**Visit to a builder of wafer spin rinse dryers: rotor wanted, 60 a year**

The customer's machine washes and dries 200 mm wafers. They need its rotor: the open cage that holds two full carriers under fixed spray nozzles, then spins them dry.

**What it carries.** Two clamshell carriers, each 205 mm long and 2.5 kg full, are pushed in by hand. They run in a bay 228 mm across with two opposite keyways, 90 mm wide and 256 mm across their floors. Lugs along the carriers' full length take the drive.

**What it fits.** The rotor overhangs from a hollow spindle that slopes 10°, mouth up. The spindle has a 7:24 taper, ISO 297 No. 30, without drive slots. Its rear face is 238 mm behind the gauge line and has a 15 mm bore. The bowl's seal, 4 mm wide, runs on a 48 mm diameter, centred 19 mm in front of the gauge line. Fitters reach the spindle's rear with hand tools only.

**Room and mass.** Nothing may turn outside 340 mm diameter. The mouth may lie at most 560 mm in front of the gauge line. The spindle bearings allow 16.5 kg for the empty rotor.

**Duty.**
- Chemical steps at 500 rpm and up to 80 °C, a rinse at 15 °C, then drying at 1,200 rpm.
- Up to 6 N m, in both directions, when speeding up and braking.
- Balance to G6.3 at 1,200 rpm.
- 1,200 rpm must stay below three quarters of the loaded rotor's first whirling speed.

**Wet side.** Dilute hydrofluoric acid, dilute ammonia, peroxide, deionised water, nitrogen. No metal may face the wafers. Spray must reach them from all round and be flung clear.

**Cost.** They will go elsewhere if our works cost passes 6,000 euros.

## Design

**What the machine asks of an overhung cage**

- Weight: 14.7 kg of rotor and 5 kg of carriers weigh 193 N; I take 200 N. At mid-bore it acts 238 mm in front of the hub's seat, so the joint sees 48 N m.
- Drive: 6 N m, reversing.
- Balance: 6.3 mm/s ÷ 125.7 rad/s allows the centre of mass 0.05 mm off the axis at 1,200 rpm, and 0.12 mm at 500 rpm.
- Whirling: 1,200 ÷ 0.75 asks for a first whirling speed of 1,600 rpm.
- Heat: from 20 to 80 °C a plastic cage outgrows a steel hub.

**1. Carriers end to end, held by the slope**

Side by side, two 228 mm bays need more than 456 mm, and the bowl gives 340. End to end they take 410 mm of the 560 and leave 150 mm for back plate and hub. The bore is 428 mm deep. The first carrier stops on the back plate and the second on the first. The 10° slope pushes each back with 2.5 × 9.81 × sin 10° = 4 N, so I fit no latch.

**2. A PVDF cage**

Steel would put metal opposite the wafers. PTFE bears the chemicals best, but its modulus is about 550 MPa against 2,000 for PVDF. Whirling speed goes with the root of that, so a PTFE cage would whirl at about half the speed. PEEK is stiffer still, but a 310 × 480 mm billet weighs 47 kg and, at roughly 100 euros a kilogram, takes 4,700 of the 6,000 euros. PVDF it is.

**3. One piece, with sixteen windows**

Separate ribs and rings need joints that trap chemical, and glue does not take on PVDF. I cut the cage from one billet.

A closed wall would weigh 0.029 m² × 0.428 m × 1,780 kg/m³ = 22 kg, so the mass limit alone demands large windows. Eight openings in each of two rows leave eight ribs. In the window rows about 72% of the bore's circumference is open:
- Two wide windows, 51° between radial flanks, lie over the keyways.
- Four slanted ones have parallel flanks 68 mm apart.
- Two are troughs that open to the bore by 15 mm drain slits.

The 18 mm middle ring halves the ribs' span. Bowing goes with the fourth power of span, so ribs running 406 mm instead of 195 would bow about 19 times as far.

The outside is 305 mm. At 340 mm the rings, back plate and ribs would gain about 5 kg, for 20 kg in all.

The wide windows are broader than the keyways, so the lugs leave the keyways there. A 3 mm lead-in at the mouth, middle ring and back plate guides them in again.

**4. A joint that lets warm plastic grow**

The steel hub has a 150 mm flange, sunk in a blind socket in the cage's back. At the screws, 60 mm from the axis, the plastic outgrows it by 60 × 114 × 10⁻⁶ × 60 K = 0.41 mm. Centring the flange in the socket's wall would leave about 0.5 mm of play when hot, against 0.12 mm allowed.

Instead, four radial keys centre and drive the cage, which grows along them. Two keys carry the weight and all four the torque: 100 + 28 N on about 24 × 3 mm of flank is 1.8 MPa.

Eight shoulder screws tighten on threaded inserts, and a disc spring under each head presses the flange down with 1,000 N. The worst lift is 48 N m ÷ (8 × 0.06 m ÷ 2) = 200 N a screw. The flange holes give the shoulders 1 mm of room all round. The insert holes stop 4.5 mm short of the bore, so no metal shows.

A 260 mm flange would raise the whirling speed, by estimate to 1,620 rpm. It adds 2.2 kg, for 16.9 kg, and needs a much larger seal. The hub is drawn at 150 mm, which leaves the whirling speed short.

**5. Keeping the cold rinse out of a hot joint**

A PVDF cover screws on the hub's M60 × 1.5 neck and carries the 48 mm lip for the bowl's seal. One O-ring seals on the hub's 34 mm land, the other in the cage's socket. In a cold rinse the thin cover shrinks before the thick back plate does. The outer ring therefore has a 4 mm cord, squeezed by a quarter, and sits deep in the socket on a skirt round the screw heads.

**6. Drawn home from behind**

The hub's taper drives by friction. At 5 kN of draw and a friction of 0.1 it carries 0.1 × 5,000 N × 12.2 mm ÷ (0.144 + 0.099) = 25 N m, four times the need. Its half-angle has a tangent of 0.146, above that friction, so it lets go when the nuts are slackened.

A 12 mm rod runs through the spindle to a collar and two M10 nuts. Its thread relief sees 5,000 ÷ 46.6 mm² = 107 MPa. A 200 N knock at the tip during fitting gives 200 × 219 ÷ 168 mm³ = 260 MPa in the stem. That would bend 316L, so the rod is 17-4PH, with a yield near 1,000 MPa.

**Making 60 a year**

- Cage: billet rough turned, annealed, finish turned, then milled on five axes. Sixty do not pay for a mould, and the back plate is too thick to mould soundly. Window corners get 7 mm radii for the cutter.
- Hub: 316L, turned, milled and drilled; land and taper ground together; electropolished with the fits masked.
- Cover: turned from PVDF, both seal grooves in one chucking; spanner notches milled.
- Rod and collar: turned from 17-4PH bar and electropolished.

**Bought**

- 2 nuts M10
- 8 shoulder screws 10 × 12, M8
- 8 key-locking inserts M8 in M14
- 8 disc springs 28 × 10.2 × 1
- 4 parallel keys 8 × 7 × 32
- FFKM O-rings 33 × 2.5 and 143 × 4

**Putting it together**

1. Stand the cage on its mouth. Screw in the inserts 0.75 mm under the socket's floor and drive their locking keys.
2. Press the parallel keys into the hub and set it in the socket.
3. Fit disc springs and screws, tightening crosswise.
4. Put both O-rings on the cover and screw it down with a two-pin spanner.
5. Screw in the rod with retaining compound.
6. Slide on the collar, nose first, and run on both nuts.
7. Balance the whole rotor with dummy carriers, paring the rims of mouth ring and back plate.

**Check against the brief**

The model below still has the small flange with its 4 mm outer O-ring cord. No rotor may be released until the larger flange is settled, the tests below are passed and the customer's machine has the spin lock-out and vibration switch called for here.

- Carrier bay: met; 228 mm bore, 428 mm deep for 410 mm of carriers, keyways 90 and 256 mm.
- Spindle and seal: met; No. 30 taper, 15 mm collar nose, 48 mm lip from 16 to 21.7 mm in front of the gauge line, under a seal from 17 to 21 mm, so with only 0.7 mm to spare.
- Hand tools at the rear: met; two spanners and a 5 mm hexagon key.
- Diameter: met, 305 mm of 340. Mouth to gauge line: met, 504 mm of 560.
- Mass: met as drawn, 14.7 kg of 16.5; the larger flange would make it 16.9 kg, a miss until 0.4 kg is taken out.
- Torque: met by calculation, 25 N m against 6.
- Whirling: missed. I estimate 1,480 rpm cold, so 1,200 rpm is 0.81 of it; a tap test must confirm. Thicker ribs would help and 1.8 kg is spare, but they would narrow the windows to the spray. So the hub's flange must grow to about 260 mm, with at least 16.9 − 16.5 = 0.4 kg taken out of it, and the outer O-ring's cord to about 7 mm, which will cost more. The 1,620 rpm hoped for is only 1% above 1,600, so it must then be worked out afresh and tap tested.
- Hot steps and drying: missed while the cage is warm, the rest to be tested. At 80 °C the estimate falls to 980 rpm, so the machine must hold back the fast spin until the cage is near 20 °C: at roughly (1,480 − 980) ÷ 60 K = 8 rpm per kelvin, the larger flange's 20 rpm in hand are gone after 2 or 3 K. A soaked cage may need tens of minutes. Spun up too soon, it could whirl into the bowl. The rotor's fitting instructions, still to be written, must therefore make two demands on the machine: the drive must lock out 1,200 rpm for a cooling time after which tap tests show 1,600 rpm, and a vibration switch on the spindle housing must stop it. I must ask the customer for both, and whether the wait suits the process. Hot, a twice-a-turn gravity resonance lies at half the whirling speed or somewhat above, so close to the 500 rpm steps; cold, it is run through. If the test finds it at 500 rpm, I must ask the customer for a lower speed in the hot steps.
- Rinse at 15 °C: to be tested. If the cover cooled fully while the back plate stayed at 80 °C, the outer O-ring would keep about 8% of squeeze. Round the larger flange the gap between the two PVDF parts would open by 131 × 130 × 10⁻⁶ × 65 K = 1.11 mm, more than the 1 mm squeeze of a 4 mm cord, so the cord must grow in step: 4 × 260 ÷ 150 = 7 mm.
- Balance: to be tested. Carriers 0.2 mm off centre use up the allowance: 0.2 × 5 ÷ 19.7 = 0.05 mm. I must ask the customer how far off full ones can sit; if it is more, the cage must centre them more closely.
- Chemicals: to be tested. Hot ammonia with peroxide is at PVDF's limit; a stressed coupon must be soaked first. So must one of 316L in the dilute hydrofluoric acid, as mist that passes the bowl's seal wets the hub's bare land; if it corrodes, the land needs a shield or another metal.
- No metal facing the wafers: met; the bore's floor is unbroken PVDF, 4.5 mm thick at the insert holes.
- Spray and draining: to be tested; the troughs admit least, and if that is too little their slits must be widened.
- Cost: not costed; it must be worked out against the 6,000 euros before release, with the larger flange and its O-ring. PVDF instead of PEEK, machining without a mould and standard bought parts serve it.

One more trade-off, and one point still open. The front ring ends 1 mm short of the outer carrier, so 10 mm of the middle ring drives that carrier; the inner one has 5 mm there and 2 mm in the back plate, all at under 0.3 MPa. The cover's thread has no lock: once the warm plastic has crept, the O-rings' drag must keep it from turning. That isn't shown: their drag at the least squeeze must be worked out against that of the bowl's seal, and a locking pin added if it falls short.

design.py (build123d, millimetres) builds the pieces and their assembly, and ends with product, the parts list, where each made piece names the folder of its shop programs. Its other words: bodies: what moves as one, the first standing still; joins: how the copies of a body hold; joints: a tree, each at 0 in the pose drawn; after: joints that move first; holds_by: the pair that keeps a setting, or hand, or load; stops: copies that meet at the end of a range; order: each copy with the way it comes from, and how far; show: about six seconds of the product at work; stands: false if it is held, hung or bolted down; mounted: what a wall, door or bench holds; comes_out: pulls right out; spins: how it spins; part_of: the larger machine; carries: the load of its use; yearly: how many are made in a year; spec: the ratings, loads, sizes and flows of such a product; tolerances: datums, sizes and fits that matter, by piece.

FILE: design.py
import math

from build123d import *


# Cage: z = 0 is its mouth, angles count from +x
CAGE_D, CAGE_H, RIM_R = 305, 470, 2
BORE_D, BORE_DEPTH, MOUTH_LEAD = 228, 428, 3
WINDOW_ROWS = ((17, 210), (228, 423))
WINDOW_R = 7  # the windows' inner edges are drawn sharp and broken by hand
WINDOW_BLEND = 3
WIDE_SPAN = 51  # between the radial flanks of the two windows over the keyways
SLANT_W, SLANT_ANGLE, SLANT_OFFSET = 68, 50, 22  # four windows with parallel flanks
TROUGH_R, TROUGH_FLOOR = 60, 116  # two troughs, each open to the bore by a drain slit
SLIT_W, SLIT_R = 15, 3.5
KEYWAY_W, KEYWAY_SPAN, KEYWAY_R = 90, 256, 3.5
BOSS_D, BOSS_H = 166, 8
SOCKET_D, SOCKET_DEPTH = 152, 26  # blind, so that no steel faces the wafers
INSERT_TAP, INSERT_DRILL = 17.2, 19.5  # flat-bottomed; depths under the socket's floor
SLOT_W, SLOT_L, SLOT_DEPTH = 7.92, 35, 3.3  # tight on four radial keys, which centre and drive the cage as it grows with heat

# Hub: z = 0 is the face that seats in the socket
LAND_D, LAND_TOP = 34, 44
TAPER, TAPER_L, GAUGE_D = 7 / 24, 58, 31.75  # slope and gauge line of ISO 297 No. 30; the cone runs on to the land
FLANGE_D, FLANGE_H = 150, 10
SCREWS, SCREW_CIRCLE, SCREW_HOLE = 8, 120, 12  # the screws move out with the warm cage
KEYS, KEY_CIRCLE = 4, 108
KEY_SEAT_W, KEY_SEAT_L, KEY_SEAT_DEPTH = 7.97, 32.2, 4  # DIN 6885, 8 P9
NECK_D, NECK_ROOT, NECK_L = 60, 57.7, 14  # M60 x 1.5 for the cover
ROD_SEAT_D, ROD_SEAT_L = 12, 20  # takes side loads off the rod's thread
TAP_DEPTH, DRILL_DEPTH = 40, 44  # from the taper's end
BREAK = 0.3

# Hub cover: z = 0 seats on the flange; its short thread bears no drive load, and the O-rings' drag keeps it shut
LIP_D, LIP_H, LIP_BORE = 48, 26, LAND_D + 0.2  # runs in the bowl's rear seal
COVER_D, COVER_Z, COVER_H = SOCKET_D - 0.3, 9, 7
SKIRT_BORE, SKIRT_Z = 139, 5  # the rim reaches down round the screws' heads, to set its O-ring deep in the socket
SLEEVE_D, SLEEVE_H = 80, 20
RUNOUT_D, RUNOUT_Z = 60.5, 12  # relief at the end of its thread
NOTCHES, NOTCH_W, NOTCH_DEPTH = 2, 8, 6  # for a two-pin face spanner, open outward so that they spin dry

# Seals: two O-rings, stretched 2 to 3% and squeezed 24 to 25%, shut flange, screws and threads off from the spray
SEAL_LEAD, SEAL_LEAD_H = 1.5, 3
HUB_SEAL_CORD, HUB_SEAL_GROOVE = 2.5, 3.4
HUB_SEAL_ID, HUB_SEAL_ROOT, HUB_SEAL_Z = 33, 37.7, 22.8  # in the cover's lip, on the hub's land
COVER_SEAL_CORD, COVER_SEAL_GROOVE = 4, 5.4  # stays tight while a cold rinse shrinks the cover in the hot cage
COVER_SEAL_ID, COVER_SEAL_ROOT, COVER_SEAL_Z = 143, 146, 9.5  # on the cover's rim

# Draw rod: z = 0 is the shoulder that seats in the hub
ROD_D, ROD_L, TIP_L = ROD_SEAT_D - 0.03, 210, 29
FOOT_L = 17
THREAD_D, THREAD_PITCH = 10, 1.5  # M10 at both ends
THREAD_ROOT, THREAD_RELIEF = 7.7, 3
GRIP_AF, GRIP_DEPTH, GRIP_PILOT, GRIP_DRILL = 5.1, 6, 5.2, 8  # a 5 mm key in the tip holds the rod against the nuts

# Collar: its nose centres the rod in the rear of the spindle
COLLAR_D, COLLAR_H, COLLAR_BORE = 23, 10, 12.2
NOSE_D, NOSE_H = 15, 5

# Bought parts
NUT_AF, NUT_H, NUT_CHAMFER = 16, 8.4, 1  # ISO 4032
SCREW_D, SCREW_PITCH, SCREW_L, SCREW_ROOT, SCREW_RELIEF = 8, 1.25, 13, 6.25, 2.8  # shoulder screw, ISO 7379
SHOULDER_D, SHOULDER_L, HEAD_D, HEAD_H, HEX_AF, HEX_DEPTH = 10, 12, 16, 7, 5, 4.2
INSERT_D, INSERT_L = 14, 14  # hidden; its four locking keys are driven into the cage's thread
DISC_D, DISC_ID, DISC_T, DISC_FREE, DISC_FITTED = 28, 10.2, 1, 1.9, 1.25  # 1000 N as fitted
KEY_W, KEY_H, KEY_L = 8, 7, 32  # DIN 6885 A

BOSS_TOP = CAGE_H + BOSS_H
HUB_Z = BOSS_TOP - SOCKET_DEPTH
FLANGE_Z = HUB_Z + FLANGE_H
INSERT_Z = FLANGE_Z + DISC_FITTED - SHOULDER_L  # each screw is tight on its insert; its disc spring presses the flange on the cage
KEY_Z = HUB_Z + KEY_SEAT_DEPTH - KEY_H
HUB_TOP = LAND_TOP + TAPER_L
GAUGE_Z = LAND_TOP + (LAND_D - GAUGE_D) / TAPER
TAPER_END_D = LAND_D - TAPER * TAPER_L
COLLAR_Z = HUB_Z + HUB_TOP
ROD_Z = COLLAR_Z - ROD_SEAT_L
NUT_Z = ROD_Z + ROD_L
UP, DOWN = [0, 0, 1], [0, 0, -1]
ON_BASE = (Align.CENTER, Align.CENTER, Align.MIN)


def polar(radius, angle):
    return radius * math.cos(math.radians(angle)), radius * math.sin(math.radians(angle))


def screw_places(z):
    return [(*polar(SCREW_CIRCLE / 2, 360 * (k + 0.5) / SCREWS), z) for k in range(SCREWS)]


def key_places(z):
    return [Rot(0, 0, 360 * k / KEYS) * Pos(KEY_CIRCLE / 2, 0, z) for k in range(KEYS)]


def window_sections():
    """The eight openings between the ribs, seen along the axis; each runs out past the rim."""
    inner, outer = BORE_D / 2 - 4 * WINDOW_R, CAGE_D / 2 + 4 * WINDOW_R
    a, b = 90 - WIDE_SPAN / 2, 90 + WIDE_SPAN / 2
    with BuildSketch() as wide:
        Polygon(polar(inner, a), polar(outer, a), polar(outer, b), polar(inner, b), align=None)
    with BuildSketch() as slant:
        with Locations(Rot(0, 0, SLANT_ANGLE) * Pos((inner + outer) / 2, -SLANT_OFFSET)):
            Rectangle(outer - inner, SLANT_W)
    with BuildSketch() as trough:
        with Locations((TROUGH_FLOOR + TROUGH_R, 0)):
            Circle(TROUGH_R)
    half = wide.face(), trough.face(), slant.face(), slant.face().mirror(Plane.XZ)
    return [section.rotate(Axis.Z, turn) for section in half for turn in (0, 180)]


def window(section, z0, z1):
    with BuildPart() as room:
        extrude(Pos(0, 0, z0) * section, z1 - z0, dir=UP)
        fillet(room.edges().filter_by(Plane.XY), WINDOW_R)
    return room.part


def keyway_lead(z):
    """Lead-in where the carriers' lugs leave a window and enter the keyways again"""
    with BuildPart() as room:
        with BuildSketch(Plane.XY.offset(z - WINDOW_R)):
            RectangleRounded(KEYWAY_W + 2 * MOUTH_LEAD, KEYWAY_SPAN + 2 * MOUTH_LEAD, KEYWAY_R + MOUTH_LEAD)
        extrude(amount=WINDOW_R + MOUTH_LEAD)
        chamfer(room.edges().group_by(Axis.Z)[-1], MOUTH_LEAD)
    return room.part


def make_cage():
    windows = [window(section, *row) for section in window_sections() for row in WINDOW_ROWS]
    leads = [keyway_lead(z1) for _, z1 in WINDOW_ROWS]
    with BuildPart() as cage:
        Cylinder(CAGE_D / 2, CAGE_H, align=ON_BASE)
        fillet(cage.edges().filter_by(GeomType.CIRCLE), RIM_R)
        # Carrier bore, with two keyways that drive the clamshells by their lugs
        with BuildSketch():
            Circle(BORE_D / 2)
            RectangleRounded(KEYWAY_W, KEYWAY_SPAN, KEYWAY_R)
        extrude(amount=BORE_DEPTH, mode=Mode.SUBTRACT)
        chamfer(cage.faces().sort_by(Axis.Z)[0].inner_wires()[0].edges(), MOUTH_LEAD)
        # Windows, a drain slit in each trough, and a blend round each window's rim
        add(windows, mode=Mode.SUBTRACT)
        with BuildSketch(Plane.YZ):
            for z0, z1 in WINDOW_ROWS:
                with Locations((0, (z0 + z1) / 2)):
                    RectangleRounded(SLIT_W, z1 - z0, SLIT_R)
        extrude(amount=CAGE_D / 2, both=True, mode=Mode.SUBTRACT)
        skin = cage.faces().sort_by(SortBy.AREA)[-1]
        seams = skin.edges().filter_by(Axis.Z).filter_by_position(Axis.Y, -1, 1)
        fillet([edge for edge in skin.edges() if not edge.is_closed and edge not in seams], WINDOW_BLEND)
        add(leads, mode=Mode.SUBTRACT)
        # Boss, with the hub's socket, the inserts' tapped holes and the keys' slots
        with Locations((0, 0, CAGE_H)):
            Cylinder(BOSS_D / 2, BOSS_H, align=ON_BASE)
        chamfer(cage.edges().sort_by(Axis.Z)[-1], BREAK)
        with Locations((0, 0, BOSS_TOP)):
            Hole(SOCKET_D / 2, SOCKET_DEPTH)
        with Locations((0, 0, BOSS_TOP - SEAL_LEAD_H)):
            Cone(SOCKET_D / 2, SOCKET_D / 2 + SEAL_LEAD, SEAL_LEAD_H, align=ON_BASE, mode=Mode.SUBTRACT)
        with Locations(*screw_places(HUB_Z)):
            CounterBoreHole((INSERT_D - THREAD_PITCH) / 2, INSERT_D / 2, INSERT_TAP, INSERT_DRILL)
        with BuildSketch(*key_places(HUB_Z)):
            SlotOverall(SLOT_L, SLOT_W)
        extrude(amount=-SLOT_DEPTH, mode=Mode.SUBTRACT)
    return cage.part


def stud(shoulder, length, d, root, relief):
    """Half section of a threaded end, from its shoulder to its tip: relief, thread, lead. It points down if length is negative."""
    way, lead, tip = math.copysign(1, length), (d - root) / 2, shoulder + length
    neck = shoulder + way * relief
    return [(root / 2, shoulder), (root / 2, neck), (d / 2, neck), (d / 2, tip - way * lead), (root / 2, tip)]


def make_hub():
    with BuildPart() as hub:
        with BuildSketch(Plane.XZ) as section:
            Polygon((0, 0), (FLANGE_D / 2, 0), (FLANGE_D / 2, FLANGE_H), *stud(FLANGE_H, NECK_L, NECK_D, NECK_ROOT, THREAD_RELIEF),
                    (LAND_D / 2, FLANGE_H + NECK_L), (LAND_D / 2, LAND_TOP), (TAPER_END_D / 2, HUB_TOP), (0, HUB_TOP), align=None)
            chamfer(section.vertices().group_by(Axis.X)[-1], BREAK)
        revolve(axis=Axis.Z)
        with Locations((0, 0, HUB_TOP)):
            CounterBoreHole((THREAD_D - THREAD_PITCH) / 2, THREAD_D / 2, TAP_DEPTH, DRILL_DEPTH)
            Hole(ROD_SEAT_D / 2, ROD_SEAT_L)
        chamfer(hub.edges().group_by(Axis.Z)[-1], BREAK)
        with Locations(*screw_places(FLANGE_H)):
            Hole(SCREW_HOLE / 2)
        with BuildSketch(*key_places(0)):
            SlotOverall(KEY_SEAT_L, KEY_SEAT_W)
        extrude(amount=KEY_SEAT_DEPTH, mode=Mode.SUBTRACT)
    return hub.part


def make_hub_cover():
    with BuildPart() as cover:
        with BuildSketch(Plane.XZ) as section:
            for d, z, h in ((LIP_D, 0, LIP_H), (SLEEVE_D, 0, SLEEVE_H), (COVER_D, SKIRT_Z, COVER_Z + COVER_H - SKIRT_Z)):
                with Locations((0, z)):
                    Rectangle(d / 2, h, align=Align.MIN)
                chamfer(section.vertices().group_by(Axis.X)[-1], BREAK)
            with Locations((SLEEVE_D / 2, 0)):
                Rectangle((SKIRT_BORE - SLEEVE_D) / 2, COVER_Z, align=Align.MIN, mode=Mode.SUBTRACT)
            with Locations((COVER_SEAL_ROOT / 2, COVER_SEAL_Z)):
                Rectangle(COVER_SEAL_CORD, COVER_SEAL_GROOVE, align=(Align.MIN, Align.CENTER), mode=Mode.SUBTRACT)
            with Locations((HUB_SEAL_ROOT / 2, HUB_SEAL_Z)):
                Rectangle(HUB_SEAL_CORD, HUB_SEAL_GROOVE, align=(Align.MAX, Align.CENTER), mode=Mode.SUBTRACT)
        revolve(axis=Axis.Z)
        Hole(LIP_BORE / 2)
        Cylinder(NECK_D / 2, RUNOUT_Z, align=ON_BASE, mode=Mode.SUBTRACT)
        with Locations((0, 0, RUNOUT_Z)):
            Cylinder(RUNOUT_D / 2, THREAD_RELIEF, align=ON_BASE, mode=Mode.SUBTRACT)
        with BuildSketch(Plane.XY.offset(COVER_Z + COVER_H)), PolarLocations(SLEEVE_D / 2, NOTCHES):
            SlotOverall(2 * NOTCH_DEPTH, NOTCH_W)
        extrude(amount=SLEEVE_H, mode=Mode.SUBTRACT)
    return cover.part


def make_draw_rod():
    foot = stud(0, -FOOT_L, THREAD_D, THREAD_ROOT, THREAD_RELIEF)
    tip = stud(ROD_L, TIP_L, THREAD_D, THREAD_ROOT, THREAD_RELIEF)
    with BuildPart() as rod:
        with BuildSketch(Plane.XZ) as section:
            Polygon((0, -FOOT_L), *reversed(foot), (ROD_D / 2, 0), (ROD_D / 2, ROD_L), *tip, (0, ROD_L + TIP_L), align=None)
            chamfer(section.vertices().group_by(Axis.X)[-1], BREAK)
        revolve(axis=Axis.Z)
        with Locations((0, 0, ROD_L + TIP_L)):
            Hole(GRIP_PILOT / 2, GRIP_DRILL)
        with BuildSketch(Plane.XY.offset(ROD_L + TIP_L)):
            RegularPolygon(GRIP_AF / math.sqrt(3), 6)
        extrude(amount=-GRIP_DEPTH, mode=Mode.SUBTRACT)
    return rod.part


def make_collar():
    with BuildPart() as collar:
        with Locations((0, 0, NOSE_H)):
            Cylinder(COLLAR_D / 2, COLLAR_H - NOSE_H, align=ON_BASE)
        chamfer(collar.edges().sort_by(Axis.Z)[0], BREAK)
        Cylinder(NOSE_D / 2, NOSE_H, align=ON_BASE)
        Hole(COLLAR_BORE / 2)
        levels = collar.edges().group_by(Axis.Z)
        chamfer(levels[0] + levels[-1], BREAK)
    return collar.part


def make_nut():
    with BuildPart() as nut:
        Cylinder(NUT_AF / math.sqrt(3), NUT_H, align=ON_BASE)
        chamfer(nut.edges().filter_by(GeomType.CIRCLE), NUT_CHAMFER)
        with BuildSketch():
            RegularPolygon(NUT_AF / math.sqrt(3), 6)
            Circle(THREAD_D / 2, mode=Mode.SUBTRACT)
        extrude(amount=NUT_H, mode=Mode.INTERSECT)
    return nut.part


def make_hub_screw():
    thread, top = stud(0, -SCREW_L, SCREW_D, SCREW_ROOT, SCREW_RELIEF), SHOULDER_L + HEAD_H
    with BuildPart() as screw:
        with BuildSketch(Plane.XZ) as section:
            Polygon((0, -SCREW_L), *reversed(thread), (SHOULDER_D / 2, 0), (SHOULDER_D / 2, SHOULDER_L),
                    (HEAD_D / 2, SHOULDER_L), (HEAD_D / 2, top), (0, top), align=None)
            chamfer(section.vertices().group_by(Axis.X)[-1], BREAK)
        revolve(axis=Axis.Z)
        with BuildSketch(Plane.XY.offset(top)):
            RegularPolygon(HEX_AF / math.sqrt(3), 6)
        extrude(amount=-HEX_DEPTH, mode=Mode.SUBTRACT)
    return screw.part


def make_insert():
    with BuildPart() as insert:
        with BuildSketch():
            Circle(INSERT_D / 2)
            Circle(SCREW_D / 2, mode=Mode.SUBTRACT)
        extrude(amount=-INSERT_L)
    return insert.part


def make_disc_spring():
    with BuildPart() as disc:
        with BuildSketch(Plane.XZ):
            Polygon((DISC_D / 2, 0), (DISC_D / 2, DISC_T), (DISC_ID / 2, DISC_FITTED), (DISC_ID / 2, DISC_FITTED - DISC_T), align=None)
        revolve(axis=Axis.Z)
    return disc.part


def make_drive_key():
    with BuildPart() as key:
        with BuildSketch():
            SlotOverall(KEY_L, KEY_W)
        extrude(amount=KEY_H)
        chamfer(key.edges().filter_by(Plane.XY), BREAK)
    return key.part


def o_ring(bore, cord):
    with BuildPart() as ring:
        Torus((bore + cord) / 2, cord / 2)
    return ring.part


def make_hub_o_ring():
    return o_ring(HUB_SEAL_ID, HUB_SEAL_CORD)


def make_cover_o_ring():
    return o_ring(COVER_SEAL_ROOT, COVER_SEAL_CORD)  # stretched onto its groove


def thread_entry(male, d, z0, z1, pitch=THREAD_PITCH, at=(0, 0)):
    return {"male": male, "d": d, "pitch": pitch, "from": [*at, z0], "to": [*at, z1]}


def drawing(datums, *features, **more):
    return {"general": "ISO 2768-mK", "datums": datums, "features": list(features), **more}


def fit(d, z, size, ra=0.8, **more):
    return {"at": [0, d / 2, z], "size": size, "ra": ra, **more}


def key_flanks(width, z, within):
    return [{"at": list((place * Pos(0, side * width / 2)).position), "place": within} for place in key_places(z) for side in (1, -1)]


if __name__ == "__main__":
    nut, screw, insert, disc, key = make_nut(), make_hub_screw(), make_insert(), make_disc_spring(), make_drive_key()
    assembly = Compound(children=[
        Location((0, 0, 0)) * make_cage(),  # Cage-1
        *[Location(place) * insert for place in screw_places(INSERT_Z)],  # Insert
        Location((0, 0, HUB_Z)) * make_hub(),  # Hub-1
        *[place * key for place in key_places(KEY_Z)],  # Drive key
        *[Location(place) * disc for place in screw_places(FLANGE_Z)],  # Disc spring
        *[Location(place) * screw for place in screw_places(INSERT_Z)],  # Hub screw
        Location((0, 0, FLANGE_Z + HUB_SEAL_Z)) * make_hub_o_ring(),  # Hub O-ring-1
        Location((0, 0, FLANGE_Z)) * make_hub_cover(),  # Hub cover-1
        Location((0, 0, FLANGE_Z + COVER_SEAL_Z)) * make_cover_o_ring(),  # Cover O-ring-1
        Location((0, 0, ROD_Z)) * make_draw_rod(),  # Draw rod-1
        Location((0, 0, COLLAR_Z)) * make_collar(),  # Collar-1
        Location((0, 0, NUT_Z)) * nut,  # Nut-1
        Location((0, 0, NUT_Z + NUT_H)) * nut,  # Nut-2
    ])

COLLAR_OFF = NUT_Z + TIP_L + 1 - COLLAR_Z
DRAW_NUT_OFF, LOCK_NUT_OFF = (360 * math.ceil(way / THREAD_PITCH) for way in (TIP_L, TIP_L - NUT_H))
SPARE_TURNS = 2  # mounted, the collar stands past the rod's shoulder, so that the nut bears on it with these turns left
COLLAR_MOUNTED = NUT_Z + SPARE_TURNS * THREAD_PITCH - COLLAR_H - COLLAR_Z
HUB_SCREWS, DISCS, INSERTS = ([f"{name}-{k + 1}" for k in range(SCREWS)] for name in ("Hub screw", "Disc spring", "Insert"))
DRIVE_KEYS = [f"Drive key-{k + 1}" for k in range(KEYS)]
# The complete rotor is balanced on its taper, with dummy carriers, by paring the rims of mouth ring and back plate (ISO 21940)
BALANCE = {"of": "assembled rotor", "on": "Hub-1", "grade": "G6.3", "planes": [0, CAGE_H]}
PLASTIC = {"material": "PVDF", "finish": "white plastic"}
STRONG = {"material": "stainless steel 17-4PH", "finish": "polished stainless steel"}  # bar bought aged to H1025
A4 = {"material": "stainless steel 316", "finish": "stainless steel"}
FFKM = {"material": "rubber FFKM", "finish": "black rubber"}
product = {
    "name": "Dual-clamshell spin rinse dryer rotor",
    "yearly": 60,
    "part_of": "wafer spin rinse dryer",
    "stands": False,  # stored, it stands on its mouth; at work it overhangs from the taper, mouth 10 degrees up
    "mounted": ["Hub-1"],
    "pieces": {
        "Cage": {"folder": "cage", **PLASTIC,
                 "threads": [thread_entry(False, INSERT_D, z, z - INSERT_TAP, at=(x, y)) for x, y, z in screw_places(HUB_Z)]},
        "Hub": {"folder": "hub", "material": "stainless steel 316L", "finish": "polished stainless steel",
                "threads": [thread_entry(True, NECK_D, FLANGE_H + THREAD_RELIEF, FLANGE_H + NECK_L),
                            thread_entry(False, THREAD_D, HUB_TOP - ROD_SEAT_L, HUB_TOP - TAP_DEPTH)]},
        "Hub cover": {"folder": "hub_cover", **PLASTIC, "threads": [thread_entry(False, NECK_D, 0, RUNOUT_Z)]},
        "Draw rod": {"folder": "draw_rod", **STRONG,
                     "threads": [thread_entry(True, THREAD_D, -THREAD_RELIEF, -FOOT_L),
                                 thread_entry(True, THREAD_D, ROD_L + THREAD_RELIEF, ROD_L + TIP_L)]},
        "Collar": {"folder": "collar", **STRONG},
        "Nut": {"bought": f"ISO4032 M{THREAD_D}", **A4},
        "Hub screw": {"bought": f"shoulder screw {SHOULDER_D} x {SHOULDER_L}, M{SCREW_D}, ISO 7379, A4, with thread lock", **A4,
                      "threads": [thread_entry(True, SCREW_D, -SCREW_RELIEF, -SCREW_L, SCREW_PITCH)]},
        "Insert": {"bought": f"key-locking threaded insert M{SCREW_D} in M{INSERT_D} x {THREAD_PITCH}, {INSERT_L} long",
                   "material": "stainless steel 303", "finish": "stainless steel",
                   "threads": [thread_entry(True, INSERT_D, 0, -INSERT_L), thread_entry(False, SCREW_D, 0, -INSERT_L, SCREW_PITCH)]},
        "Disc spring": {"bought": f"disc spring DIN 2093, {DISC_D} x {DISC_ID} x {DISC_T}, free height {DISC_FREE}, 1040 N",
                        "material": "stainless spring steel 301", "finish": "stainless steel"},
        "Drive key": {"bought": f"parallel key DIN6885 A {KEY_W} x {KEY_H} x {KEY_L}, A4", **A4},
        "Hub O-ring": {"bought": f"ORING {HUB_SEAL_ID}x{HUB_SEAL_CORD}", **FFKM},
        "Cover O-ring": {"bought": f"ORING {COVER_SEAL_ID}x{COVER_SEAL_CORD}", **FFKM},
    },
    "bodies": {"rotor": ["Cage-1", *INSERTS, "Hub-1", *DRIVE_KEYS, *DISCS, *HUB_SCREWS, "Hub O-ring-1", "Hub cover-1", "Cover O-ring-1", "Draw rod-1"],
               "collar": ["Collar-1"], "draw nut": ["Nut-1"], "lock nut": ["Nut-2"]},
    "joins": [*([key, "Hub-1", "press"] for key in DRIVE_KEYS),
              ["Draw rod-1", "Hub-1", "glue"]],  # retaining compound, with activator, on seat and thread
    "joints": [
        {"name": "lock nut", "type": "screw", "on": "rotor", "moves": "lock nut", "at": [0, 0, NUT_Z + NUT_H], "axis": UP,
         "pitch": THREAD_PITCH, "range": [0, LOCK_NUT_OFF], "comes_out": True},
        {"name": "draw nut", "type": "screw", "on": "rotor", "moves": "draw nut", "at": [0, 0, NUT_Z], "axis": UP,
         "pitch": THREAD_PITCH, "range": [0, DRAW_NUT_OFF], "after": {"lock nut": LOCK_NUT_OFF}, "comes_out": True},
        {"name": "collar", "type": "slide", "on": "rotor", "moves": "collar", "at": [0, 0, COLLAR_Z], "axis": UP,
         "range": [0, COLLAR_OFF], "after": {"lock nut": LOCK_NUT_OFF, "draw nut": DRAW_NUT_OFF}, "comes_out": True,
         "holds_by": "hand"},  # loose, it also turns; mounted, the nut clamps it to the machine's spindle
    ],
    "stops": [{"joint": "collar", "at": 0, "between": ["Collar-1", "Hub-1"]},
              {"joint": "draw nut", "at": 0, "between": ["Nut-1", "Draw rod-1"]},
              {"joint": "lock nut", "at": 0, "between": ["Nut-2", "Nut-1"]}],
    "order": [
        {"put": ["Cage-1"]},
        {"put": INSERTS, "from": UP, "travel": SOCKET_DEPTH + INSERT_TAP},
        {"group": "hub", "steps": [{"put": ["Hub-1"]}, {"put": DRIVE_KEYS, "from": DOWN, "travel": KEY_H}]},
        {"put": ["@hub"], "from": UP, "travel": SOCKET_DEPTH + KEY_H},
        {"put": DISCS, "from": UP, "travel": SOCKET_DEPTH},
        {"put": HUB_SCREWS, "from": UP, "travel": SOCKET_DEPTH + INSERT_TAP},
        {"group": "cover", "steps": [{"put": ["Hub cover-1"]},  # one O-ring is folded, the other stretched into its groove
                                     {"put": ["Hub O-ring-1", "Cover O-ring-1"], "from": UP, "travel": LIP_H}]},
        {"put": ["@cover"], "from": UP, "travel": HUB_TOP},
        {"put": ["Draw rod-1"], "from": UP, "travel": TAP_DEPTH},
        {"put": ["Collar-1"], "from": UP, "travel": COLLAR_OFF},
        {"put": ["Nut-1"], "from": UP, "travel": TIP_L + 5},
        {"put": ["Nut-2"], "from": UP, "travel": TIP_L},
    ],
    "spins": {"axis": UP, "at": [0, 0, 0]},  # driven either way by the machine's spindle, through the taper
    "show": [{"move": {"lock nut": 720 * SPARE_TURNS, "draw nut": 720 * SPARE_TURNS}, "seconds": 0.6},
             {"move": {"collar": COLLAR_MOUNTED}, "seconds": 0.8},
             {"move": {"draw nut": 360 * SPARE_TURNS}, "seconds": 0.5},
             {"move": {"lock nut": 360 * SPARE_TURNS}, "seconds": 0.5},
             {"move": {"spin": 180}, "seconds": 1.5, "steady": True},
             {"move": {"spin": 900}, "seconds": 2.5, "steady": True}],
    "carries": [{"on": ["Cage-1"], "newtons": 50, "way": [0, 1, 0]}],  # two full carriers, which at work weigh across the axis
    "spec": {"size": [CAGE_D, CAGE_D, NUT_Z + TIP_L], "grams": 14700, "wafer": 200, "use": "wet",
             "rpm": 1200, "range_c": [15, 80], "celsius": [15, 80], "balance": BALANCE,
             # Loaded, the cage whirls at 1480 rpm cold and 980 rpm at 80 C, so the fast spin waits until the rinse has cooled it
             "recipe": [{"step": "chemical", "rpm": 500, "cage_c": 80}, {"step": "dry, after a cold rinse", "rpm": 1200, "cage_c": 20}],
             # The hub is wetted only at its bare land, by what mist passes the bowl's rear seal
             "wetted": ["Cage-1", "Hub cover-1", "Hub O-ring-1", "Cover O-ring-1", "Hub-1"],
             "meets": ["HF", "H2O2", "NH4OH", "DI water", "N2"],
             "loads": [{"on": "Draw rod-1", "newtons": 5000, "way": UP, "at": [0, 0, NUT_Z]},  # draw of the nut
                       {"on": "Draw rod-1", "newtons": 200, "way": [1, 0, 0], "at": [0, 0, NUT_Z]},  # a hand, while it is fed into the spindle
                       {"on": "Cage-1", "newtons": 200, "way": [0, 1, 0], "at": [0, KEYWAY_SPAN / 2, BORE_DEPTH / 2]},  # loaded cage, overhung
                       {"on": "Cage-1", "newtons": 50, "way": [1, 0, 0], "at": [KEYWAY_W / 2, BORE_D / 2, BORE_DEPTH / 2]}],  # braking, on a keyway's flank
             "mates": [["Hub-1", "7:24 spindle taper No. 30", [0, 0, HUB_Z + GAUGE_Z], UP],
                       ["Collar-1", "spindle rear bore", [0, 0, COLLAR_Z + NOSE_H], DOWN],
                       ["Hub cover-1", "bowl rear seal", [0, 0, FLANGE_Z + LIP_H], UP],
                       ["Cage-1", "clamshell carrier bay", [0, 0, 0], DOWN]]},
    "tolerances": {
        # Land and taper are ground in one holding on the seat face; the taper blues on 80% of a No. 30 ring gauge
        "Hub": drawing([[0, 0, 0], [0, LAND_D / 2, LAND_TOP - 1]],
                       fit(LAND_D, LAND_TOP - 1, "h7", ra=0.4, position=0.01),
                       fit(ROD_SEAT_D, HUB_TOP - ROD_SEAT_L / 2, "H7", position=0.05),
                       {"at": [0, SCREW_CIRCLE / 2, FLANGE_H], "place": 0.05},
                       *key_flanks(KEY_SEAT_W, KEY_SEAT_DEPTH / 2, 0.02),
                       taper={"at": [0, GAUGE_D / 2, GAUGE_Z], "angle": "ISO 1947 AT5", "place": 0.2, "runout": 0.01, "ra": 0.4}),
        "Cage": drawing([[0, 0, HUB_Z], [0, SOCKET_D / 2, FLANGE_Z]],  # plastics are measured at 23 C
                        fit(SOCKET_D, FLANGE_Z, "H8"),
                        {"at": [BORE_D / 2, 0, WINDOW_ROWS[0][0] / 2], "size": "H11", "position": 0.2},
                        *({"at": [x, y, z], "position": 0.2} for x, y, z in screw_places(HUB_Z - INSERT_L / 2)),
                        *key_flanks(SLOT_W, HUB_Z - SLOT_DEPTH / 2, 0.04)),
        "Hub cover": drawing([[0, (NECK_D + SLEEVE_D) / 4, 0], [0, LIP_BORE / 2, SLEEVE_H - 2]],
                             fit(LIP_BORE, SLEEVE_H - 2, "H9"),
                             fit(HUB_SEAL_ROOT, HUB_SEAL_Z, "JS9"),
                             fit(COVER_D, COVER_Z + COVER_H - 1, "h9"),
                             fit(COVER_SEAL_ROOT, COVER_SEAL_Z, "js9", position=0.05)),
        "Draw rod": drawing([[0, ROD_D / 2, ROD_SEAT_L]], fit(ROD_D, ROD_SEAT_L, "h7")),
        "Collar": drawing([[0, (NOSE_D + COLLAR_D) / 4, NOSE_H], [0, NOSE_D / 2, NOSE_H / 2]],
                          fit(NOSE_D, NOSE_H / 2, "h9"), fit(COLLAR_BORE, NOSE_H, "H12", ra=3.2)),
    },
}
